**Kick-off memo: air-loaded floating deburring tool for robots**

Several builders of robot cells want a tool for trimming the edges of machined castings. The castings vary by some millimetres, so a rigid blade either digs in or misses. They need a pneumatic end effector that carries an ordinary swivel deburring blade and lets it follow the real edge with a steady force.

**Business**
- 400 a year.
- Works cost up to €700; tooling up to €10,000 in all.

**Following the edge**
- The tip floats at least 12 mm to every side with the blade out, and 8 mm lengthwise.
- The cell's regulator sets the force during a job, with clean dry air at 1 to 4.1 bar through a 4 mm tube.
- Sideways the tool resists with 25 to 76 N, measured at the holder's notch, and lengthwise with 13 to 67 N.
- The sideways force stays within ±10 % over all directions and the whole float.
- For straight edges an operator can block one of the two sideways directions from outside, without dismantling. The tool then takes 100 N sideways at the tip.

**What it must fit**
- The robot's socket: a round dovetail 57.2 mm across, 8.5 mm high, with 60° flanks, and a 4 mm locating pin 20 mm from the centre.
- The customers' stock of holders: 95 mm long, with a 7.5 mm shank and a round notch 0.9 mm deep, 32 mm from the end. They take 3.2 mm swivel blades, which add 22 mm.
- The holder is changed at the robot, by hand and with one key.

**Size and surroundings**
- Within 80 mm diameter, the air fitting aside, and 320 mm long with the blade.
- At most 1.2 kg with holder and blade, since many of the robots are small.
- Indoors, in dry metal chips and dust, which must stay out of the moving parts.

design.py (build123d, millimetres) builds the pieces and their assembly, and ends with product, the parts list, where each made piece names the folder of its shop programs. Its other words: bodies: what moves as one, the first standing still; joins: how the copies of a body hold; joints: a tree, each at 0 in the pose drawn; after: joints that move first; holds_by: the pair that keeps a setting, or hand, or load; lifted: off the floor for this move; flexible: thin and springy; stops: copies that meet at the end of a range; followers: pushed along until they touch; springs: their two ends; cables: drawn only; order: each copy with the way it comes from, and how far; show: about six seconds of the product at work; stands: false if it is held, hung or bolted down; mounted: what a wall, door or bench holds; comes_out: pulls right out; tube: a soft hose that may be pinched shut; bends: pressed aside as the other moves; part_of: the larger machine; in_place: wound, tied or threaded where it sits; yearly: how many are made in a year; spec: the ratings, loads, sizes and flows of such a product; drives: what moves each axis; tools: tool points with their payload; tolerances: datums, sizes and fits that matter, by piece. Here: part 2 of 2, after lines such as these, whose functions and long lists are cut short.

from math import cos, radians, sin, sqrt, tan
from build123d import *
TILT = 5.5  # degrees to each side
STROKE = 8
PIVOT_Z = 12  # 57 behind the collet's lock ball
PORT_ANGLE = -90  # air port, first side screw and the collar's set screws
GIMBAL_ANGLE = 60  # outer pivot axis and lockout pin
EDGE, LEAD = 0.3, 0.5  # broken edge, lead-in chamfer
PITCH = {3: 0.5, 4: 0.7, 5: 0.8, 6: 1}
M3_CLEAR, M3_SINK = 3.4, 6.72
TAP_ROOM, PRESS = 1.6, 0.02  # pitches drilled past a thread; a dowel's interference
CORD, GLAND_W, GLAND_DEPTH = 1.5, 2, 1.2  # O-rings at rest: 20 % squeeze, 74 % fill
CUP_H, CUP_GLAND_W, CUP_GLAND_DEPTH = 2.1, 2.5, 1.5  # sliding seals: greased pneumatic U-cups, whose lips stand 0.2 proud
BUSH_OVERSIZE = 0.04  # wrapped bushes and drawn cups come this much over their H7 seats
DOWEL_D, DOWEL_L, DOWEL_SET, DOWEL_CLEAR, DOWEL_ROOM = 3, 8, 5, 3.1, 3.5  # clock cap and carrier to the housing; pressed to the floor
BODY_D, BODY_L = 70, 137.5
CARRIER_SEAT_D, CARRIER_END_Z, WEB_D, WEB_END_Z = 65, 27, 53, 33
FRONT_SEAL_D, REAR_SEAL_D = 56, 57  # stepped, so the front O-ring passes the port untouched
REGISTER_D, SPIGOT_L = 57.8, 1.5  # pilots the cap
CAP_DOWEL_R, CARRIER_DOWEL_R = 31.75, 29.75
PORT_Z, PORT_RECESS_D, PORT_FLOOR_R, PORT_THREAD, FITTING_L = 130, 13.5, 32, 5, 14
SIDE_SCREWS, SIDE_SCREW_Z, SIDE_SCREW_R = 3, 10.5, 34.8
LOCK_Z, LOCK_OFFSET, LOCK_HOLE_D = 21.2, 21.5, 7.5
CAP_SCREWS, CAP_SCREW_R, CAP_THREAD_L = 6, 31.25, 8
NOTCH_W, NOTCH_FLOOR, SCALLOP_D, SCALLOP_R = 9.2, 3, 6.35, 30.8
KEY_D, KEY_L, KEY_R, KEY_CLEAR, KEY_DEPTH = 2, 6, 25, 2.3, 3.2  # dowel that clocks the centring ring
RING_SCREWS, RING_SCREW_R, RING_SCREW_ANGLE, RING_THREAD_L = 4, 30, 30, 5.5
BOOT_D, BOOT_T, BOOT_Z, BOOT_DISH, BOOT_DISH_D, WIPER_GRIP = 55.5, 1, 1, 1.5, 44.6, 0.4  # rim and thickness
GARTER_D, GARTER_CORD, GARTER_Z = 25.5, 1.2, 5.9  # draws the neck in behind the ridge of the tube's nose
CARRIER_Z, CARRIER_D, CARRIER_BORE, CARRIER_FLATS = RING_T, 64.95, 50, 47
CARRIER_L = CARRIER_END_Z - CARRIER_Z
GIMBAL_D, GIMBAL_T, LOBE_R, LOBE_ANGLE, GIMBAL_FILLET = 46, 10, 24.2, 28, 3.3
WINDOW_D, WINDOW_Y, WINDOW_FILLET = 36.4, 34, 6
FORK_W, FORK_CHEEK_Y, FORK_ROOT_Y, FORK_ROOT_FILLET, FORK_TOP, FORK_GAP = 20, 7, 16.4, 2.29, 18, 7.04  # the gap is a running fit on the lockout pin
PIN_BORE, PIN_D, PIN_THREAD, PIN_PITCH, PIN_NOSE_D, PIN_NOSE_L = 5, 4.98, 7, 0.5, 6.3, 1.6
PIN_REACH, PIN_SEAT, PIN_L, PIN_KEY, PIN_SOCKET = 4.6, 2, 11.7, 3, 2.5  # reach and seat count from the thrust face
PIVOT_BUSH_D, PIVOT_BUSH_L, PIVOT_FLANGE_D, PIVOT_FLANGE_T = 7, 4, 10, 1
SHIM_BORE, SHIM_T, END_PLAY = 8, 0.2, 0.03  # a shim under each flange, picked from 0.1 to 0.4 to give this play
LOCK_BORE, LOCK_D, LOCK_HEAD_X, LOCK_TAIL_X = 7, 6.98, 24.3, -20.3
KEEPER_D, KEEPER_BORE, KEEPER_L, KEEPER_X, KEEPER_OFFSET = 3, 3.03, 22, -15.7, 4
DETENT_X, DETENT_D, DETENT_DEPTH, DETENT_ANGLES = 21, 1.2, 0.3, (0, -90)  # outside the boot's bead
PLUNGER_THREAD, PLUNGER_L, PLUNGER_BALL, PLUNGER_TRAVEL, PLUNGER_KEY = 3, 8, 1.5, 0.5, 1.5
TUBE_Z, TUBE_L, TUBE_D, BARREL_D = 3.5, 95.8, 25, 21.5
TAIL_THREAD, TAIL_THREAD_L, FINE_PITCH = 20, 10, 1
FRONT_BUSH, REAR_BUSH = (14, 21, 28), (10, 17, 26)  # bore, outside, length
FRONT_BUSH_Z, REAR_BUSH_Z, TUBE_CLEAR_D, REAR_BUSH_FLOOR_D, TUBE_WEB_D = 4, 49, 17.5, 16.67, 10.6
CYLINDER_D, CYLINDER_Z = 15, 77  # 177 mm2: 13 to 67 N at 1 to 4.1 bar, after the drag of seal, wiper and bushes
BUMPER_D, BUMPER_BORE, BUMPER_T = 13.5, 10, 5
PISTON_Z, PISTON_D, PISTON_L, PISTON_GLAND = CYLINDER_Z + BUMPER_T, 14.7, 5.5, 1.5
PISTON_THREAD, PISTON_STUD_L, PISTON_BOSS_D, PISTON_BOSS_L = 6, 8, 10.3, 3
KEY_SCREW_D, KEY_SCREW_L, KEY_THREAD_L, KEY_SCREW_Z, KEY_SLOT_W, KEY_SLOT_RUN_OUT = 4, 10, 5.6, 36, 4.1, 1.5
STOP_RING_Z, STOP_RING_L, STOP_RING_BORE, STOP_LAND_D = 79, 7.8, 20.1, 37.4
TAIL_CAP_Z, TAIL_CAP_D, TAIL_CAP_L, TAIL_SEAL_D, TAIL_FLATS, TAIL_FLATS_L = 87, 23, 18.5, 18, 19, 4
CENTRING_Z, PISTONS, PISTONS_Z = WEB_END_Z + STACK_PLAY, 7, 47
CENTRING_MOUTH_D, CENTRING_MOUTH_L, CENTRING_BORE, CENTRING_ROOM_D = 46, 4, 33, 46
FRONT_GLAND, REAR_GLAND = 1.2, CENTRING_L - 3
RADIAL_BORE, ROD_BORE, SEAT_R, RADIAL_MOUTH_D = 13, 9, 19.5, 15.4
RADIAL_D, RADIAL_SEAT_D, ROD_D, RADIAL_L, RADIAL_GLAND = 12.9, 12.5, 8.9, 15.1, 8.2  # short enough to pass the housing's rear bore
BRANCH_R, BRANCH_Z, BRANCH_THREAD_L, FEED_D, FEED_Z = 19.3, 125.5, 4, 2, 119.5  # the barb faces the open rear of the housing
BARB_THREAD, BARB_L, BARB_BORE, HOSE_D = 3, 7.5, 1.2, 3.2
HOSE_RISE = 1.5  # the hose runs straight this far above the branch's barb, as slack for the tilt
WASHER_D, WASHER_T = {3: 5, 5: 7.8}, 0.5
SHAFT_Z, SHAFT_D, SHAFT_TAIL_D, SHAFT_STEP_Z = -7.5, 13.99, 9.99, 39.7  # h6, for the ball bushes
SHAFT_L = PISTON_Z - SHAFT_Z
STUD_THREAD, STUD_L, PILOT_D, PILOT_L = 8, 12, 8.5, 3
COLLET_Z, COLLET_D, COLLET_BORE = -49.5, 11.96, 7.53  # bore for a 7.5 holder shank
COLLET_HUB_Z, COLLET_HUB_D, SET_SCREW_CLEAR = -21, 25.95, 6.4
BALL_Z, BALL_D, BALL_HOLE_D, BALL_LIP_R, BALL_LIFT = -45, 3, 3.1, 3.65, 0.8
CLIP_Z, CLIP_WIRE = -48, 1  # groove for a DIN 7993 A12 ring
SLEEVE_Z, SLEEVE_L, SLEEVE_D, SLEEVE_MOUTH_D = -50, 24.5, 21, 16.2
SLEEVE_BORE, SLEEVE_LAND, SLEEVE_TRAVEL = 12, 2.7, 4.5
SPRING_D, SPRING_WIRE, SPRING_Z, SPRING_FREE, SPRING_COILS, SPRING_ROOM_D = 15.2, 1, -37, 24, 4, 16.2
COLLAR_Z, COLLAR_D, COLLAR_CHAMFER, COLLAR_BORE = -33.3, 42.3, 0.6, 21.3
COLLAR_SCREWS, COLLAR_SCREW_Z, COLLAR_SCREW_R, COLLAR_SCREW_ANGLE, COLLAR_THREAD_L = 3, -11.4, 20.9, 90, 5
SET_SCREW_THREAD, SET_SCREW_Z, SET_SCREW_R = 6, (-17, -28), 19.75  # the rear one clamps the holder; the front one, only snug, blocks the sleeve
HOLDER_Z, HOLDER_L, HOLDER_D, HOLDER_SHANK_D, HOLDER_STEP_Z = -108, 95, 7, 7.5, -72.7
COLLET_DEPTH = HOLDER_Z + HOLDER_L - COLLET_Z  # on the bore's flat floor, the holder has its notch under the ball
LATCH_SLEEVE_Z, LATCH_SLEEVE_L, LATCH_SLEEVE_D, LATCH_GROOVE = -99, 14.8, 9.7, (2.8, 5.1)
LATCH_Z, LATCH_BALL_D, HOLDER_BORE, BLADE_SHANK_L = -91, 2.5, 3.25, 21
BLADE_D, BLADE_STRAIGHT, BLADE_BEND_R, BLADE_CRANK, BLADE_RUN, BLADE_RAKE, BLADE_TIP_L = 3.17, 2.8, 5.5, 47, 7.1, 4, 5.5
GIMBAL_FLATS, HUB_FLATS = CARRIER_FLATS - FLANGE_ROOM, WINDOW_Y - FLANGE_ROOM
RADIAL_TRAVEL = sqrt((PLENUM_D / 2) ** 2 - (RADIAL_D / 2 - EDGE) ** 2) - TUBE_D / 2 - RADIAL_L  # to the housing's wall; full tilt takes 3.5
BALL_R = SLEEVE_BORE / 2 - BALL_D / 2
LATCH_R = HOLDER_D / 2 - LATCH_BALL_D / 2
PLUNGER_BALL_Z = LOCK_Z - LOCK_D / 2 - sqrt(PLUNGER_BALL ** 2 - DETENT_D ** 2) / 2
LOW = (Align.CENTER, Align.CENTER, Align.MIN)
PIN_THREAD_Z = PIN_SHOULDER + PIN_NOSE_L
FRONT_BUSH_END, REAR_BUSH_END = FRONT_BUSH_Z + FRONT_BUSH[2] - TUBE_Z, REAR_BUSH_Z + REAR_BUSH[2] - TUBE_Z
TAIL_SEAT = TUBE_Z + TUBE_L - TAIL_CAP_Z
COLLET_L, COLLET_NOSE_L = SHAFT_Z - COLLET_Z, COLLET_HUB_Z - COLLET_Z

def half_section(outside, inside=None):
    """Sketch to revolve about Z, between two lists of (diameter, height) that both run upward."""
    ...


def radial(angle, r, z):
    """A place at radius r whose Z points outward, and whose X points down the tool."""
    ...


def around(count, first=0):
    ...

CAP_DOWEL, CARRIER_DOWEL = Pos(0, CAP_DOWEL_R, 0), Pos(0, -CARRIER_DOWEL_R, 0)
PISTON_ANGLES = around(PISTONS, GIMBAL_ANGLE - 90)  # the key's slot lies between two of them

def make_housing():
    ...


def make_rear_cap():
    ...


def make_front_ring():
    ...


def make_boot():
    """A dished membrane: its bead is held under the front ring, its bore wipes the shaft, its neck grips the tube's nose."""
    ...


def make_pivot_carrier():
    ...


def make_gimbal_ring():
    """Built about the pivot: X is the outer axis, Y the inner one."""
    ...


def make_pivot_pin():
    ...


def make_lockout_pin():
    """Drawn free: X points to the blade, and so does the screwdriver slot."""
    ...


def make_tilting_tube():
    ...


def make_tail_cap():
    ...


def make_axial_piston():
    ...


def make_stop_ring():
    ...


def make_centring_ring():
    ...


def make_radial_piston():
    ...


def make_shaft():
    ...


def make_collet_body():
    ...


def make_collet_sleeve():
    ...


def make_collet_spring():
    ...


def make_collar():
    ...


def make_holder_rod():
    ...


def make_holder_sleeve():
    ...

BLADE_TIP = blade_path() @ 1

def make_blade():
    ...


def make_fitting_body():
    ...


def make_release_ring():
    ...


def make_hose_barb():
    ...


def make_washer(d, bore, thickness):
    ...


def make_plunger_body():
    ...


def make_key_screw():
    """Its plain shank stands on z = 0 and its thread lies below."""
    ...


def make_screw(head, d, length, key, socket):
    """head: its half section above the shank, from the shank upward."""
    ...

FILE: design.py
def make_cap_screw(length):
    return make_screw([(3, 0), (5.5, 0), (5.5, 2.7), (5, 3)], 3, length, 2.5, 1.65)


def make_countersunk_screw(length):
    return make_screw([(3, -1.86), (M3_SINK, 0)], 3, length, 2, 1.3)


def make_set_screw(length):
    return make_screw([(SET_SCREW_THREAD, -LEAD), (SET_SCREW_THREAD - 2 * LEAD, 0)], SET_SCREW_THREAD, length, 3, 3.5)


def make_button_screw(length):
    with BuildPart() as screw:
        with BuildSketch(Plane.XZ):
            with BuildLine():
                Polyline((1.3, 1.65), (0, 1.65), (0, -length), (1.2, -length), (1.5, 0.3 - length), (1.5, 0), (2.85, 0), (2.85, 0.3))
                RadiusArc((2.85, 0.3), (1.3, 1.65), -3)
            make_face()
        revolve(axis=Axis.Z)
        with BuildSketch(Plane.XY.offset(1.65)):
            RegularPolygon(1, 6, major_radius=False)
        extrude(amount=-1.1, mode=Mode.SUBTRACT)
    return screw.part


def make_dowel(d, length):
    with BuildPart() as dowel:
        Cylinder(d / 2, length, align=LOW)
        chamfer(dowel.edges().filter_by(GeomType.CIRCLE), d / 10)
    return dowel.part


def make_ball_bush(bore, seat, length):
    """A drawn cup with its ball circuits, which aren't drawn; the bore is the balls' envelope"""
    d = seat + BUSH_OVERSIZE
    with BuildPart() as bush:
        revolve(half_section([(d - 3 * LEAD, 0), (d, 1), (d, length - 1), (d - 3 * LEAD, length)],
                             [(bore + 2 * LEAD, 0), (bore, 1), (bore, length - 1), (bore + 2 * LEAD, length)]), axis=Axis.Z)
    return bush.part


def make_pivot_bush():
    """The bore is drawn as fitted."""
    d = PIVOT_BUSH_D + BUSH_OVERSIZE
    with BuildPart() as bush:
        revolve(half_section([(d - 2 * EDGE, -PIVOT_BUSH_L), (d, LEAD - PIVOT_BUSH_L), (d, 0), (PIVOT_FLANGE_D, 0), (PIVOT_FLANGE_D, PIVOT_FLANGE_T)],
                             [(PIN_BORE, -PIVOT_BUSH_L), (PIN_BORE, PIVOT_FLANGE_T - EDGE), (PIN_BORE + 2 * EDGE, PIVOT_FLANGE_T)]), axis=Axis.Z)
    return bush.part


def make_u_cup(bore):
    """Its heel stands on z = 0 and its lips face the air."""
    root = bore - 2 * CUP_GLAND_DEPTH
    with BuildPart() as cup:
        revolve(half_section([(bore - 0.3, 0), (bore + 0.4, CUP_H - EDGE), (bore, CUP_H), (bore - 0.7, CUP_H), (bore - CUP_GLAND_DEPTH, CUP_H / 2)],
                             [(root + 0.1, 0), (root - 0.3, CUP_H - EDGE), (root, CUP_H), (root + 0.7, CUP_H)]), axis=Axis.Z)
    return cup.part


def make_o_ring(bore, cord=CORD):
    with BuildPart() as ring:
        Torus((bore + cord) / 2, cord / 2)
    return ring.part


def make_snap_ring():
    with BuildPart() as ring:
        with BuildSketch(Plane.XZ):
            with Locations((COLLET_D / 2, 0)):
                Circle(CLIP_WIRE / 2)
        revolve(axis=Axis.Z, revolution_arc=335)
    return ring.part


def make_ball(d):
    with BuildPart() as ball:
        Sphere(d / 2)
    return ball.part


TOOL = Pos(0, 0, BLADE_D / 2 - BLADE_TIP.Z - HOLDER_Z)  # the blade's tip touches the floor
INNER = TOOL * Rot(0, 0, GIMBAL_ANGLE)  # X along the outer pivot axis
AIR_PORT, BRANCH_PORT = TOOL * radial(PORT_ANGLE, PORT_FLOOR_R, PORT_Z), TOOL * Pos(0, BRANCH_R, BRANCH_Z)
TAIL_PORT = INNER * Pos(0, 0, TAIL_CAP_Z + TAIL_CAP_L)
BUSH_SEATS = [*[INNER * radial(a, GIMBAL_FLATS / 2, PIVOT_Z) for a in (0, 180)], *[INNER * radial(a, HUB_FLATS / 2, PIVOT_Z) for a in (90, -90)]]

if __name__ == "__main__":
    cap_screw, button_screw, side_screw, collar_screw = make_cap_screw(10), make_button_screw(6), make_countersunk_screw(8), make_countersunk_screw(12)
    radial_piston, radial_seal, barb, dowel = make_radial_piston(), make_u_cup(RADIAL_BORE), make_hose_barb(), make_dowel(DOWEL_D, DOWEL_L)
    pivot_pin, pivot_bush, shim = make_pivot_pin(), make_pivot_bush(), make_washer(PIVOT_FLANGE_D, SHIM_BORE, SHIM_T)
    bumper, barb_washer = make_washer(BUMPER_D, BUMPER_BORE, BUMPER_T), make_washer(WASHER_D[BARB_THREAD], BARB_THREAD, WASHER_T)
    assembly = Compound(children=[
        TOOL * make_housing(),  # Housing-1
        TOOL * Pos(0, 0, BODY_L) * make_rear_cap(),  # Rear cap-1
        *[TOOL * Rot(0, 0, a) * Pos(CAP_SCREW_R, 0, BODY_L + NOTCH_FLOOR) * cap_screw for a in around(CAP_SCREWS)],  # Cap screw
        TOOL * Pos(0, 0, BODY_L - DOWEL_SET) * CAP_DOWEL * dowel,  # Dowel-1
        TOOL * Pos(0, -KEY_R, BODY_L - SPIGOT_L - KEY_L / 2) * make_dowel(KEY_D, KEY_L),  # Clocking pin-1
        AIR_PORT * make_washer(WASHER_D[PORT_THREAD], PORT_THREAD, WASHER_T),  # Sealing washer-1
        AIR_PORT * make_fitting_body(),  # Air fitting-1
        AIR_PORT * Pos(0, 0, FITTING_L) * make_release_ring(),  # Release ring-1
        TOOL * make_front_ring(),  # Front ring-1
        *[TOOL * Rot(0, 0, a) * Pos(RING_SCREW_R, 0, 0) * Rot(180, 0, 0) * button_screw for a in around(RING_SCREWS, RING_SCREW_ANGLE)],  # Ring screw
        TOOL * Pos(0, 0, BOOT_Z) * make_boot(),  # Boot-1
        TOOL * Pos(0, 0, GARTER_Z) * make_o_ring(GARTER_D, GARTER_CORD),  # Garter spring-1
        INNER * Pos(0, 0, CARRIER_Z) * make_pivot_carrier(),  # Pivot carrier-1
        INNER * Pos(0, 0, CARRIER_END_Z - DOWEL_SET) * CARRIER_DOWEL * dowel,  # Dowel-2
        *[TOOL * radial(a, SIDE_SCREW_R, SIDE_SCREW_Z) * side_screw for a in around(SIDE_SCREWS, PORT_ANGLE)],  # Side screw
        INNER * Pos(0, 0, PIVOT_Z) * make_gimbal_ring(),  # Gimbal ring-1
        *[INNER * radial(a, CARRIER_FLATS / 2 - PIN_REACH, PIVOT_Z) * pivot_pin for a in (0, 180)],  # Pivot pin
        *[INNER * radial(a, WINDOW_Y / 2 - PIN_REACH, PIVOT_Z) * pivot_pin for a in (90, -90)],  # Pivot pin
        *[seat * shim for seat in BUSH_SEATS],  # Pivot shim
        *[seat * Pos(0, 0, SHIM_T) * pivot_bush for seat in BUSH_SEATS],  # Pivot bush
        INNER * Pos(0, LOCK_OFFSET, LOCK_Z) * Rot(0, 90, 0) * make_lockout_pin(),  # Lockout pin-1
        INNER * Pos(KEEPER_X, LOCK_OFFSET + KEEPER_OFFSET, CARRIER_Z) * make_dowel(KEEPER_D, KEEPER_L),  # Keeper pin-1
        INNER * Pos(DETENT_X, LOCK_OFFSET, PLUNGER_BALL_Z + PLUNGER_BALL / 2 - PLUNGER_TRAVEL) * Rot(180, 0, 0) * make_plunger_body(),  # Detent plunger-1
        INNER * Pos(DETENT_X, LOCK_OFFSET, PLUNGER_BALL_Z) * make_ball(PLUNGER_BALL),  # Detent ball-1
        INNER * Pos(0, 0, TUBE_Z) * make_tilting_tube(),  # Tilting tube-1
        INNER * Pos(0, 0, FRONT_BUSH_Z) * make_ball_bush(*FRONT_BUSH),  # Front guide bush-1
        INNER * Pos(0, 0, REAR_BUSH_Z) * make_ball_bush(*REAR_BUSH),  # Rear guide bush-1
        TOOL * Pos(0, 0, STOP_RING_Z) * make_stop_ring(),  # Stop ring-1
        INNER * Pos(0, 0, TAIL_CAP_Z) * make_tail_cap(),  # Tail cap-1
        TOOL * Pos(0, 0, TUBE_Z + TUBE_L + GLAND_DEPTH / 2) * make_o_ring(TAIL_SEAL_D - 2 * CORD),  # Tail O-ring-1
        *[place * barb for place in (TAIL_PORT, BRANCH_PORT)],  # Hose barb
        *[place * barb_washer for place in (TAIL_PORT, BRANCH_PORT)],  # Barb washer
        TOOL * Pos(0, 0, CENTRING_Z) * make_centring_ring(),  # Centring ring-1
        TOOL * Pos(0, 0, CENTRING_Z + FRONT_GLAND + GLAND_W / 2) * make_o_ring(53),  # Front O-ring-1
        TOOL * Pos(0, 0, CENTRING_Z + REAR_GLAND + GLAND_W / 2) * make_o_ring(54),  # Rear O-ring-1
        *[TOOL * radial(a, TUBE_D / 2, PISTONS_Z) * radial_piston for a in PISTON_ANGLES],  # Radial piston
        *[TOOL * radial(a, TUBE_D / 2 + RADIAL_GLAND, PISTONS_Z) * radial_seal for a in PISTON_ANGLES],  # Radial piston seal
        INNER * Pos(0, 0, SHAFT_Z) * make_shaft(),  # Shaft-1
        INNER * radial(90, SHAFT_D / 2, KEY_SCREW_Z) * make_key_screw(),  # Key screw-1
        INNER * Pos(0, 0, PISTON_Z) * make_axial_piston(),  # Axial piston-1
        TOOL * Pos(0, 0, PISTON_Z + PISTON_GLAND) * make_u_cup(CYLINDER_D),  # Axial piston seal-1
        *[TOOL * Pos(0, 0, z) * bumper for z in (CYLINDER_Z, PISTON_Z + PISTON_L)],  # Bumper
        TOOL * Pos(0, 0, COLLET_Z) * make_collet_body(),  # Collet body-1
        TOOL * Pos(0, 0, SLEEVE_Z) * make_collet_sleeve(),  # Collet sleeve-1
        TOOL * Pos(0, 0, SPRING_Z) * make_collet_spring(),  # Collet spring-1
        TOOL * Pos(0, 0, CLIP_Z) * make_snap_ring(),  # Snap ring-1
        TOOL * radial(-PORT_ANGLE, BALL_R, BALL_Z) * make_ball(BALL_D),  # Lock ball-1
        TOOL * Pos(0, 0, COLLAR_Z) * make_collar(),  # Collar-1
        *[TOOL * radial(a, COLLAR_SCREW_R, COLLAR_SCREW_Z) * collar_screw for a in around(COLLAR_SCREWS, COLLAR_SCREW_ANGLE)],  # Collar screw
        TOOL * radial(PORT_ANGLE, SET_SCREW_R, SET_SCREW_Z[0]) * make_set_screw(16),  # Holder set screw-1
        TOOL * radial(PORT_ANGLE, SET_SCREW_R, SET_SCREW_Z[1]) * make_set_screw(10),  # Sleeve set screw-1
        TOOL * Pos(0, 0, HOLDER_Z) * make_holder_rod(),  # Holder rod-1
        TOOL * Pos(0, 0, LATCH_SLEEVE_Z) * make_holder_sleeve(),  # Holder sleeve-1
        TOOL * radial(-PORT_ANGLE, LATCH_R, LATCH_Z) * make_ball(LATCH_BALL_D),  # Holder ball-1
        TOOL * Pos(0, 0, HOLDER_Z) * make_blade(),  # Blade-1
    ])


def spot(place):
    return list(place.position)


def way(angle):
    return [cos(radians(angle)), sin(radians(angle)), 0]


def copies(name, count):
    return [f"{name}-{k + 1}" for k in range(count)]


def made(name, material, finish, **more):
    return {name: {"folder": name.lower().replace(" ", "_"), "material": material, "finish": finish, **more}}


def thread(male, d, pitch, start, end):
    return {"male": male, "d": d, "pitch": pitch, "from": [0, 0, start], "to": [0, 0, end]}


def seat_thread(angle, r, thrust_r, z):
    end = thrust_r + PIN_SEAT + TAP_ROOM * PIN_PITCH
    return {"male": False, "d": PIN_THREAD, "pitch": PIN_PITCH, "from": spot(radial(angle, r, z)), "to": spot(radial(angle, end, z))}


def put(*names, side, travel, **more):
    return {"put": list(names), "from": side, "travel": travel, **more}


UP, DOWN = [0, 0, 1], [0, 0, -1]
PIVOT = spot(TOOL * Pos(0, 0, PIVOT_Z))
ORANGE, BLACK = "#e8860c anodised aluminium", "blackened steel"
FITTING = "push-in fitting M5 for 4 mm (5/32 in) tube, 10 bar"
HOLDER = "swivel blade holder for 3.2 mm blades, 7.5 mm shank with a notch for a ball lock, 0.9 deep and 32 from its end"
PLUNGER = "ball spring plunger M3x8 with hexagon socket, 5 to 9 N"
NBR = {"material": "rubber NBR", "finish": "black rubber"}
HARDENED = {"material": "bearing steel 100Cr6", "finish": "steel"}
HARD_ANODISED = "#55564e anodised aluminium"

product = {
    "name": "Compliant deburring blade, a pneumatic robot end effector",
    "yearly": 400,
    "part_of": "deburring robot",
    "stands": False,
    "mounted": ["Rear cap-1"],
    "pieces": {
        **made("Housing", "aluminium 6061-T6", ORANGE),
        **made("Rear cap", "aluminium 6061-T6", ORANGE),
        **made("Front ring", "stainless steel 304", "stainless steel"),
        **made("Boot", "rubber NBR", "black rubber"),
        **made("Pivot carrier", "aluminium 7075-T6", "aluminium", threads=[
            seat_thread(a, CARRIER_D / 2, CARRIER_FLATS / 2, PIVOT_Z - CARRIER_Z) for a in (0, 180)]),
        **made("Gimbal ring", "alloy steel 42CrMo4", BLACK, threads=[seat_thread(a, LOBE_R, WINDOW_Y / 2, 0) for a in (90, -90)]),
        **made("Pivot pin", "alloy steel 42CrMo4", BLACK, threads=[thread(True, PIN_THREAD, PIN_PITCH, PIN_THREAD_Z, PIN_L)]),
        **made("Lockout pin", "stainless steel 420", "stainless steel"),
        **made("Tilting tube", "aluminium 7075-T6", HARD_ANODISED, threads=[thread(True, TAIL_THREAD, FINE_PITCH, TUBE_L - TAIL_THREAD_L, TUBE_L)]),
        **made("Tail cap", "aluminium 6061-T6", "aluminium", threads=[thread(False, TAIL_THREAD, FINE_PITCH, 0, TAIL_SEAT - 2)]),
        **made("Stop ring", "acetal (POM)", "white plastic"),
        **made("Centring ring", "aluminium 6061-T6", HARD_ANODISED),
        **made("Radial piston", "acetal (POM)", "#6b5a48 plastic"),  # a PTFE-filled bearing grade
        **made("Shaft", "bearing steel 100Cr6", BLACK, threads=[thread(False, STUD_THREAD, FINE_PITCH, PILOT_L, STUD_L + 2), thread(False, PISTON_THREAD, PITCH[6], SHAFT_L, SHAFT_L - PISTON_STUD_L - 2)]),
        **made("Axial piston", "aluminium 7075-T6", "aluminium", threads=[thread(True, PISTON_THREAD, PITCH[6], -2, -PISTON_STUD_L)]),
        **made("Collet body", "alloy steel 42CrMo4", BLACK, threads=[thread(True, STUD_THREAD, FINE_PITCH, COLLET_L + PILOT_L + 1.5, COLLET_L + STUD_L)]),
        **made("Collet sleeve", "case-hardening steel 16MnCr5", BLACK),
        **made("Collet spring", "spring steel", "steel"),
        **made("Collar", "aluminium 6061-T6", "#1d1d21 anodised aluminium"),
        # The M3 screws, the pivot pins, the key, the plunger, both studs and the tail cap go in with medium thread lock; the set screws have a nylon patch.
        # Seals, piston bores and noses, the tube's crown and the ball bushes are greased with a PTFE-filled pneumatic grease.
        "Cap screw": {"bought": "ISO4762 M3x10", "finish": "#9db8dc steel"},
        "Ring screw": {"bought": "ISO7380 M3x6", "finish": "stainless steel"},
        "Side screw": {"bought": "ISO10642 M3x8", "finish": "stainless steel"},
        "Collar screw": {"bought": "ISO10642 M3x12", "finish": "#5b8fd0 steel"},
        "Holder set screw": {"bought": "ISO4026 M6x16", "finish": BLACK},
        "Sleeve set screw": {"bought": "ISO4026 M6x10", "finish": BLACK},
        "Clocking pin": {"bought": "ISO2338 2x6"},
        "Keeper pin": {"bought": "ISO2338 3x22"},
        "Dowel": {"bought": "ISO2338 3x8"},
        "Key screw": {"bought": "slotted headless screw with shank ISO 2342 M4x10", "material": "stainless steel 303", "finish": "stainless steel",
                      "threads": [thread(True, KEY_SCREW_D, PITCH[4], 0, -KEY_THREAD_L)]},
        "Lock ball": {"bought": "BALL 3"},
        "Front O-ring": {"bought": "ORING 53x1.5", **NBR},
        "Rear O-ring": {"bought": "ORING 54x1.5", **NBR},
        "Tail O-ring": {"bought": "ORING 15x1.5", **NBR},
        "Axial piston seal": {"bought": "pneumatic U-cup piston seal 12x15x2.1", **NBR},
        "Radial piston seal": {"bought": "pneumatic U-cup piston seal 10x13x2.1", **NBR},
        "Bumper": {"bought": "polyurethane bumper washer 10x13.5x5, 90 Shore A", "material": "TPU", "finish": "#d8a640 plastic"},
        "Pivot bush": {"bought": "flanged PTFE-lined plain bush 5x7x5", "material": "phosphor bronze", "finish": "bronze"},  # a bronze back with a PTFE lining
        "Pivot shim": {"bought": "precision shim ring 8x10x0.2, picked from 0.1 to 0.4", "material": "stainless spring steel 301", "finish": "stainless steel"},
        "Front guide bush": {"bought": "compact linear ball bearing KH1428, 14x21x28", "grams": 21, **HARDENED},
        "Rear guide bush": {"bought": "compact linear ball bearing KH1026, 10x17x26", "grams": 14.5, **HARDENED},
        "Snap ring": {"bought": "round wire snap ring DIN 7993 A12", "material": "spring steel", "finish": BLACK, "flexible": True},
        "Garter spring": {"bought": "garter spring 25.5x1.2", "material": "stainless spring steel 301", "finish": "stainless steel", "flexible": True, "grams": 0.4},
        "Air fitting": {"bought": FITTING, "material": "brass C360", "finish": "nickel", "threads": [thread(True, PORT_THREAD, PITCH[5], 0, -3.3)]},
        "Release ring": {"bought": FITTING, "material": "acetal (POM)", "finish": "#3545dc plastic"},
        "Hose barb": {"bought": "barb fitting M3 for 3.2 x 2 hose, 1.2 mm bore", "material": "brass C360", "finish": "brass", "threads": [thread(True, BARB_THREAD, PITCH[3], 0, -2.8)]},
        "Barb washer": {"bought": "sealing washer M3, 3x5x0.5", "material": "PA6", "finish": "black plastic"},
        "Sealing washer": {"bought": "sealing washer M5, 5x7.8x0.5", "material": "PA6", "finish": "black plastic"},
        "Detent plunger": {"bought": PLUNGER, "material": "stainless steel 303", "finish": "stainless steel", "threads": [thread(True, PLUNGER_THREAD, PITCH[3], 0, PLUNGER_L)]},
        "Detent ball": {"bought": PLUNGER, **HARDENED},
        "Holder rod": {"bought": HOLDER, "material": "steel C45", "finish": BLACK},
        "Holder sleeve": {"bought": HOLDER, "material": "steel C45", "finish": BLACK},
        "Holder ball": {"bought": HOLDER, **HARDENED},
        "Blade": {"bought": "swivel deburring blade, hardened high-speed steel, 3.2 mm shank", "material": "tool steel O1", "finish": "steel"},
    },
    "bodies": {
        "frame": ["Housing-1"],
        "gimbal": ["Gimbal ring-1", "Pivot bush-1", "Pivot bush-2", "Pivot shim-1", "Pivot shim-2", "Pivot pin-3", "Pivot pin-4"],
        "tube": ["Tilting tube-1", "Pivot bush-3", "Pivot bush-4", "Pivot shim-3", "Pivot shim-4", "Front guide bush-1", "Rear guide bush-1",
                 "Stop ring-1", "Tail cap-1", "Tail O-ring-1", "Hose barb-1", "Barb washer-1"],
        "shaft": ["Shaft-1", "Key screw-1", "Axial piston-1", "Axial piston seal-1", *copies("Bumper", 2),
                  "Collet body-1", "Snap ring-1", "Collet spring-1", "Collar-1", *copies("Collar screw", 3)],
        "sleeve": ["Collet sleeve-1"],
        "sleeve screw": ["Sleeve set screw-1"],
        "holder screw": ["Holder set screw-1"],
        "lock ball": ["Lock ball-1"],
        "holder": ["Holder rod-1", "Holder sleeve-1", "Holder ball-1"],
        "blade": ["Blade-1"],
        "lockout": ["Lockout pin-1"],
        "detent": ["Detent ball-1"],
        **{f"piston {k}": [f"Radial piston-{k}", f"Radial piston seal-{k}"] for k in range(1, PISTONS + 1)},
    },
    "joins": [
        *[[bush, "Gimbal ring-1", "press"] for bush in copies("Pivot bush", 2)],
        *[[bush, "Tilting tube-1", "press"] for bush in ("Pivot bush-3", "Pivot bush-4", "Front guide bush-1", "Rear guide bush-1")],
        ["Bumper-2", "Axial piston-1", "press"],
        ["Dowel-1", "Housing-1", "press"],
        ["Dowel-2", "Pivot carrier-1", "press"],
        ["Boot-1", "Garter spring-1", "clamp"],  # the spring's own tension holds the neck in the tube's groove, with no screw
        ["Clocking pin-1", "Rear cap-1", "press"],
    ],
    "joints": [
        # The work tilts the shaft and the air centres it; without air it hangs free. The two tilts share one cone of 5.5 degrees,
        # and with the lockout at 90 the first is held at 0
        {"name": "tilt lockable", "type": "hinge", "on": "frame", "moves": "gimbal", "at": PIVOT, "axis": way(GIMBAL_ANGLE), "range": [-TILT, TILT], "holds_by": "load"},
        {"name": "tilt free", "type": "hinge", "on": "gimbal", "moves": "tube", "at": PIVOT, "axis": way(GIMBAL_ANGLE + 90), "range": [-TILT, TILT], "holds_by": "load"},
        {"name": "slide", "type": "slide", "on": "tube", "moves": "shaft", "at": PIVOT, "axis": UP, "range": [0, STROKE]},
        {"name": "swivel", "type": "hinge", "on": "holder", "moves": "blade", "at": spot(TOOL * Pos(0, 0, HOLDER_Z)), "axis": UP, "holds_by": "load"},
        {"name": "lockout", "type": "hinge", "on": "frame", "moves": "lockout", "at": spot(INNER * Pos(0, LOCK_OFFSET, LOCK_Z)), "axis": way(GIMBAL_ANGLE), "range": [0, 90],
         "holds_by": ["Detent ball-1", "Lockout pin-1"]},
        {"name": "detent", "type": "slide", "on": "frame", "moves": "detent", "at": spot(INNER * Pos(DETENT_X, LOCK_OFFSET, PLUNGER_BALL_Z)), "axis": DOWN, "range": [0, PLUNGER_TRAVEL]},
        # One turn frees the sleeve or the holder; turned further, the set screws come out
        {"name": "sleeve screw", "type": "screw", "on": "shaft", "moves": "sleeve screw", "at": spot(TOOL * Pos(0, 0, SET_SCREW_Z[1])), "axis": way(PORT_ANGLE), "pitch": PITCH[6], "range": [0, 360]},
        {"name": "holder screw", "type": "screw", "on": "shaft", "moves": "holder screw", "at": spot(TOOL * Pos(0, 0, SET_SCREW_Z[0])), "axis": way(PORT_ANGLE), "pitch": PITCH[6], "range": [0, 360]},
        {"name": "release", "type": "slide", "on": "shaft", "moves": "sleeve", "at": spot(TOOL * Pos(0, 0, BALL_Z)), "axis": UP, "range": [0, SLEEVE_TRAVEL], "after": {"sleeve screw": 360}},
        {"name": "lock ball", "type": "slide", "on": "shaft", "moves": "lock ball", "at": spot(TOOL * radial(-PORT_ANGLE, BALL_R, BALL_Z)), "axis": way(-PORT_ANGLE), "range": [0, BALL_LIFT],
         "after": {"sleeve screw": 360, "release": SLEEVE_TRAVEL}},
        # The robot holds the tool clear of the work for this move.
        {"name": "holder change", "type": "slide", "on": "shaft", "moves": "holder", "at": spot(TOOL * Pos(0, 0, BALL_Z)), "axis": DOWN, "range": [0, COLLET_DEPTH], "comes_out": True, "lifted": True,
         "after": {"sleeve screw": 360, "holder screw": 360, "release": SLEEVE_TRAVEL, "lock ball": BALL_LIFT}, "holds_by": ["Lock ball-1", "Holder rod-1"]},
        *[{"name": f"piston {k}", "type": "slide", "on": "frame", "moves": f"piston {k}", "at": spot(TOOL * radial(a, SEAT_R, PISTONS_Z)), "axis": way(a), "range": [0, RADIAL_TRAVEL], "holds_by": "load"}
          for k, a in enumerate(PISTON_ANGLES, 1)],
    ],
    "stops": [
        *[{"joint": joint, "at": end, "between": ["Stop ring-1", "Centring ring-1"]} for joint in ("tilt lockable", "tilt free") for end in (-TILT, TILT)],
        {"joint": "slide", "at": 0, "between": ["Bumper-1", "Tilting tube-1"]},
        {"joint": "slide", "at": STROKE, "between": ["Bumper-2", "Tail cap-1"]},
        *[{"joint": "lockout", "at": end, "between": ["Lockout pin-1", "Keeper pin-1"]} for end in (0, 90)],
        {"joint": "release", "at": 0, "between": ["Collet sleeve-1", "Snap ring-1"]},
        {"joint": "release", "at": SLEEVE_TRAVEL, "between": ["Collet sleeve-1", "Collet body-1"]},
    ],
    "followers": [
        *[{"joint": f"piston {k}", "between": [f"Radial piston-{k}", "Tilting tube-1"], "toward": -1} for k in range(1, PISTONS + 1)],
        {"joint": "detent", "between": ["Detent ball-1", "Lockout pin-1"], "toward": -1},
    ],
    "springs": [{"copy": "Collet spring-1", "from": ["sleeve", spot(TOOL * Pos(0, 0, SPRING_Z))], "to": ["shaft", spot(TOOL * Pos(0, 0, COLLET_HUB_Z))]}],
    "bends": [["Boot-1", "Tilting tube-1"], ["Boot-1", "Shaft-1"]],
    # Supply: dry air at 1 to 4.1 bar from the cell's self-relieving regulator and dump valve; there are no electrics.
    # Fitting -> annular groove -> seven radial pistons; groove -> barb -> this polyurethane hose -> tail cap -> axial piston.
    "cables": [{"d": HOSE_D, "finish": "#3f7fd8 plastic", "through": [
        ["frame", spot(BRANCH_PORT * Pos(0, 0, BARB_L)), UP],
        ["frame", spot(BRANCH_PORT * Pos(0, 0, BARB_L + HOSE_RISE)), UP],
        ["frame", spot(BRANCH_PORT * Pos(0, -BRANCH_R / 2, BARB_L + HOSE_RISE + BRANCH_R / 2)), [0, -1, 0]],
        ["frame", spot(BRANCH_PORT * Pos(0, -BRANCH_R, BARB_L + HOSE_RISE)), DOWN],
        ["tube", spot(TAIL_PORT * Pos(0, 0, BARB_L)), DOWN]]}],
    # The axial cylinder, at 4.1 bar, is an air spring: the regulator sets its force and the work its place; the speed
    # is that at the end of a free return over the whole stroke
    "drives": [{"joint": "slide", "by": ["Tilting tube-1", "Axial piston-1"], "rated": 67, "peak": 72, "speed": 1600}],
    "tools": [{"on": "Blade-1", "at": spot(TOOL * Pos(0, 0, HOLDER_Z) * Pos(BLADE_TIP)), "payload_kg": 0}],
    # The keeper goes in nose up, and stays so until the front ring is on. Seals and boot are stretched on, and threaded pieces are
    # screwed in. The hose goes on the tail's barb at the bench, stands out of the housing's rear once the pivot is in, and is
    # bent over and pushed straight down on the other barb before the rear cap goes on
    "order": [
        {"put": ["Housing-1"]},
        put("Dowel-1", side=UP, travel=8),
        {"group": "centring", "steps": [
            {"put": ["Centring ring-1"]},
            put("Barb washer-2", side=UP, travel=12),
            put("Hose barb-2", side=UP, travel=15),
            *[step for k, a in enumerate(PISTON_ANGLES, 1) for step in (
                {"group": f"piston {k}", "steps": [{"put": [f"Radial piston-{k}"]}, put(f"Radial piston seal-{k}", side=way(a), travel=8)]},
                put(f"@piston {k}", side=way(a), travel=20))],
            put("Front O-ring-1", side=DOWN, travel=8),
            put("Rear O-ring-1", side=UP, travel=8)]},

        put("@centring", side=UP, travel=110),
        {"group": "pivot", "steps": [
            {"put": ["Tilting tube-1"]},
            put("Rear guide bush-1", side=DOWN, travel=75),
            put("Front guide bush-1", side=DOWN, travel=32),
            *[put(f"{name}-{k}", side=way(GIMBAL_ANGLE + a), travel=8) for k, a in ((3, 90), (4, -90)) for name in ("Pivot shim", "Pivot bush")],
            {"group": "boot", "steps": [{"put": ["Boot-1"]}, {"put": ["Garter spring-1"], "in_place": "opened"}]},
            put("@boot", side=DOWN, travel=8),
            # The collet body is tightened to 10 N m in the bare shaft, by a bar in its hub's cross hole; that hole, never the key, also holds the shaft for the piston.
            {"group": "shaft", "steps": [
                {"put": ["Shaft-1"]},
                put("Collet body-1", side=DOWN, travel=15),
                put("Collet spring-1", side=DOWN, travel=32),
                put("Lock ball-1", side=way(-PORT_ANGLE), travel=6),
                put("Collet sleeve-1", side=DOWN, travel=28),
                {"put": ["Snap ring-1"], "in_place": "opened"}]},
            put("@shaft", side=DOWN, travel=86),
            put("Key screw-1", side=way(GIMBAL_ANGLE + 90), travel=14),
            put("Bumper-1", side=UP, travel=26),
            {"group": "axial piston", "steps": [{"put": ["Axial piston-1"]}, put("Axial piston seal-1", side=UP, travel=8), put("Bumper-2", side=UP, travel=5)]},
            put("@axial piston", side=UP, travel=28),
            put("Stop ring-1", side=UP, travel=24),
            {"group": "tail", "steps": [{"put": ["Tail cap-1"]}, put("Tail O-ring-1", side=DOWN, travel=16),
                                        put("Barb washer-1", side=UP, travel=3), put("Hose barb-1", side=UP, travel=6)]},
            put("@tail", side=UP, travel=15),
            {"group": "gimbal", "steps": [
                {"put": ["Gimbal ring-1"]},
                *[put(f"{name}-{k}", side=way(GIMBAL_ANGLE + a), travel=8) for k, a in ((1, 0), (2, 180)) for name in ("Pivot shim", "Pivot bush")]]},
            put("@gimbal", side=UP, travel=110),
            put("Pivot pin-3", side=way(GIMBAL_ANGLE + 90), travel=15),
            put("Pivot pin-4", side=way(GIMBAL_ANGLE - 90), travel=15),
            {"group": "carrier", "steps": [{"put": ["Pivot carrier-1"]}, put("Dowel-2", side=UP, travel=8)]},
            put("@carrier", side=UP, travel=116),
            put("Pivot pin-1", side=way(GIMBAL_ANGLE), travel=16),
            put("Pivot pin-2", side=way(GIMBAL_ANGLE + 180), travel=16)]},
        put("@pivot", side=DOWN, travel=117),
        *[put(screw, side=way(a), travel=12) for screw, a in zip(copies("Side screw", 3), around(SIDE_SCREWS, PORT_ANGLE))],
        put("Lockout pin-1", side=way(GIMBAL_ANGLE), travel=55),
        put("Detent plunger-1", "Detent ball-1", side=DOWN, travel=20),
        put("Keeper pin-1", side=DOWN, travel=28),
        {"group": "cap", "steps": [{"put": ["Rear cap-1"]}, put("Clocking pin-1", side=DOWN, travel=8)]},
        put("@cap", side=UP, travel=10),
        put(*copies("Cap screw", CAP_SCREWS), side=UP, travel=25),
        put("Sealing washer-1", side=way(PORT_ANGLE), travel=6),
        put("Air fitting-1", "Release ring-1", side=way(PORT_ANGLE), travel=10),
        put("Front ring-1", side=DOWN, travel=12),
        put(*copies("Ring screw", RING_SCREWS), side=DOWN, travel=10),
        put("Collar-1", side=DOWN, travel=46),
        *[put(screw, side=way(a), travel=15) for screw, a in zip(copies("Collar screw", 3), around(COLLAR_SCREWS, COLLAR_SCREW_ANGLE))],
        put("Holder rod-1", "Holder sleeve-1", "Holder ball-1", side=DOWN, travel=40, aside={"Collet sleeve-1": [0, 0, SLEEVE_TRAVEL], "Lock ball-1": [0, BALL_LIFT, 0]}),
        put("Holder set screw-1", "Sleeve set screw-1", side=way(PORT_ANGLE), travel=20),
        put("Blade-1", side=DOWN, travel=24, aside={"Holder sleeve-1": [0, 0, 9], "Holder ball-1": [0, 0.7, 0]}),
    ],
    "show": [
        {"move": {"slide": 6, "tilt lockable": 5}, "seconds": 0.9},
        {"move": {"slide": STROKE, "tilt lockable": 0, "tilt free": 5, "swivel": 90}, "seconds": 0.8},
        {"move": {"slide": 4, "tilt lockable": -5, "tilt free": 0, "swivel": 180}, "seconds": 0.8},
        {"move": {"slide": 7, "tilt lockable": 0, "tilt free": -5, "swivel": 270}, "seconds": 0.8},
        {"move": {"slide": 0, "tilt free": 0, "swivel": 360}, "seconds": 0.8},
        {"move": {"lockout": 90}, "seconds": 0.5},
        {"move": {"tilt free": 5, "slide": 4}, "seconds": 0.6},
        {"move": {"tilt free": 0, "slide": 0}, "seconds": 0.6},
        {"move": {"lockout": 0}, "seconds": 0.4},
    ],
    "tolerances": {
        "Housing": {"general": "ISO 2768-mK", "datums": [[WEB_D / 2 + 2, 0, CARRIER_END_Z], [CARRIER_SEAT_D / 2, 0, 5]], "features": [
            {"at": [FRONT_SEAL_D / 2, 0, CENTRING_Z + 2], "size": "H8", "ra": 0.8}, {"at": [REAR_SEAL_D / 2, 0, PORT_Z], "size": "H8", "ra": 0.8},
            {"at": [CARRIER_SEAT_D / 2, 0, 5], "size": "H8"}, {"at": [REGISTER_D / 2, 0, BODY_L - SPIGOT_L / 2], "size": "H8", "position": 0.05},
            {"at": spot(Rot(0, 0, GIMBAL_ANGLE) * Pos(LOCK_HEAD_X + 2, LOCK_OFFSET, LOCK_Z)), "d": LOCK_HOLE_D, "position": 0.1},
            {"at": spot(Rot(0, 0, GIMBAL_ANGLE) * Pos(0, 0, CARRIER_END_Z + 2) * CARRIER_DOWEL), "d": DOWEL_CLEAR, "position": 0.08},
            {"at": [0, CAP_DOWEL_R, BODY_L - 2], "size": "H7", "position": 0.05},
            *[{"at": spot(radial(a, CARRIER_SEAT_D / 2 + 0.2, SIDE_SCREW_Z)), "d": M3_CLEAR, "position": 0.1} for a in around(SIDE_SCREWS, PORT_ANGLE)]]},
        "Pivot carrier": {"general": "ISO 2768-mK", "datums": [[CARRIER_D / 2 - 3, 0, CARRIER_L], [0, -CARRIER_D / 2, 5]], "features": [
            *[{"at": [side * CARRIER_FLATS / 2, 0, CARRIER_L - 5], "place": 0.025} for side in (1, -1)],
            *[{"at": [side * (CARRIER_FLATS / 2 + 1), 0, PIVOT_Z - CARRIER_Z], "d": PIN_BORE, "size": "H7", "position": 0.04} for side in (1, -1)],
            {"at": [DETENT_X - 3, LOCK_OFFSET, LOCK_Z - CARRIER_Z], "d": LOCK_BORE, "size": "H7", "position": 0.04},
            {"at": [0, -CARRIER_DOWEL_R, CARRIER_L - 2], "size": "H7", "position": 0.05}]},
        "Gimbal ring": {"general": "ISO 2768-mK", "features": [
            *[{"at": [side * GIMBAL_FLATS / 2, 4.5, 0], "place": 0.025} for side in (1, -1)], *[{"at": [4, side * WINDOW_Y / 2, 0], "place": 0.025} for side in (1, -1)],
            *[{"at": [side * (GIMBAL_FLATS / 2 - 2), 0, 0], "d": PIVOT_BUSH_D, "size": "H7", "position": 0.04} for side in (1, -1)],
            *[{"at": [0, side * (WINDOW_Y / 2 + 1), 0], "d": PIN_BORE, "size": "H7", "position": 0.04} for side in (1, -1)],
            *[{"at": [0, LOCK_OFFSET, LOCK_Z - PIVOT_Z + side * FORK_GAP / 2], "place": 0.02} for side in (1, -1)]]},
        "Pivot pin": {"general": "ISO 2768-mK", "features": [{"at": [PIN_D / 2, 0, 3], "size": [-0.002, 0.01], "ra": 0.4}]},
        "Lockout pin": {"general": "ISO 2768-mK", "features": [{"at": [0, LOCK_D / 2, DETENT_X - 4], "size": "h6"}]},
        "Tilting tube": {"general": "ISO 2768-mK", "features": [
            *[{"at": [4.5, side * HUB_FLATS / 2, PIVOT_Z - TUBE_Z], "place": 0.025} for side in (1, -1)],
            *[{"at": [0, side * (HUB_FLATS / 2 - 2), PIVOT_Z - TUBE_Z], "d": PIVOT_BUSH_D, "size": "H7", "position": 0.04} for side in (1, -1)],
            {"at": [FRONT_BUSH[1] / 2, 0, 15], "size": "H7"}, {"at": [REAR_BUSH[1] / 2, 0, REAR_BUSH_END - 10], "size": "H7"},
            {"at": [TUBE_D / 2, 0, PISTONS_Z - TUBE_Z - 2], "size": "js7", "ra": 0.4}, {"at": [CYLINDER_D / 2, 0, TUBE_L - 5], "size": "H8", "ra": 0.4}]},
        "Centring ring": {"general": "ISO 2768-mK", "features": [
            {"at": spot(radial(a, r, PISTONS_Z - CENTRING_Z)), "d": d, "size": "H8", "ra": 0.4}
            for a in PISTON_ANGLES for r, d in ((SEAT_R + 3, RADIAL_BORE), (CENTRING_BORE / 2 + 1, ROD_BORE))]},
        "Radial piston": {"general": "ISO 2768-mK", "features": [
            {"at": [RADIAL_D / 2, 0, RADIAL_L - 2], "size": "js9"}, {"at": [ROD_D / 2, 0, 3], "size": "js9"}, {"at": [0, 0, 0], "place": 0.025},
            {"at": [RADIAL_BORE / 2 - CUP_GLAND_DEPTH, 0, RADIAL_GLAND + 1], "size": "h9"}]},
        "Axial piston": {"general": "ISO 2768-mK", "features": [{"at": [CYLINDER_D / 2 - CUP_GLAND_DEPTH, 0, PISTON_GLAND + 1], "size": "h9"}]},
        "Shaft": {"general": "ISO 2768-mK", "features": [{"at": [d / 2, 0, z], "size": [0, 0.01], "ra": 0.2} for d, z in ((SHAFT_D, 20), (SHAFT_TAIL_D, SHAFT_L - 20))]},
        "Collet body": {"general": "ISO 2768-mK", "features": [
            {"at": [0, 0, COLLET_DEPTH], "place": 0.08}, {"at": spot(radial(-PORT_ANGLE, BALL_R + 0.5, BALL_Z - COLLET_Z)), "d": BALL_HOLE_D, "position": 0.1}]},
    },
    "spec": {
        "grams": 1090,
        "flows": [{"of": "air", "bar": 4.1, "in": spot(AIR_PORT * Pos(0, 0, FITTING_L)), "out": spot(TOOL * Pos(0, 0, PISTON_Z + PISTON_L + BUMPER_T + STROKE / 2)), "bore": BARB_BORE}],
        "loads": [
            {"on": "Collet body-1", "newtons": 76, "way": way(GIMBAL_ANGLE + 90), "at": spot(TOOL * Pos(0, 0, BALL_Z))},
            {"on": "Holder rod-1", "newtons": 67, "way": UP},
            {"on": "Gimbal ring-1", "newtons": 655, "way": UP, "at": spot(INNER * Pos(0, LOCK_OFFSET, LOCK_Z + FORK_GAP / 2))},  # locked, with 100 N at the tip
            {"in": "Housing-1", "bar": 4.1},
            {"in": "Tilting tube-1", "bar": 4.1}],
    },
}
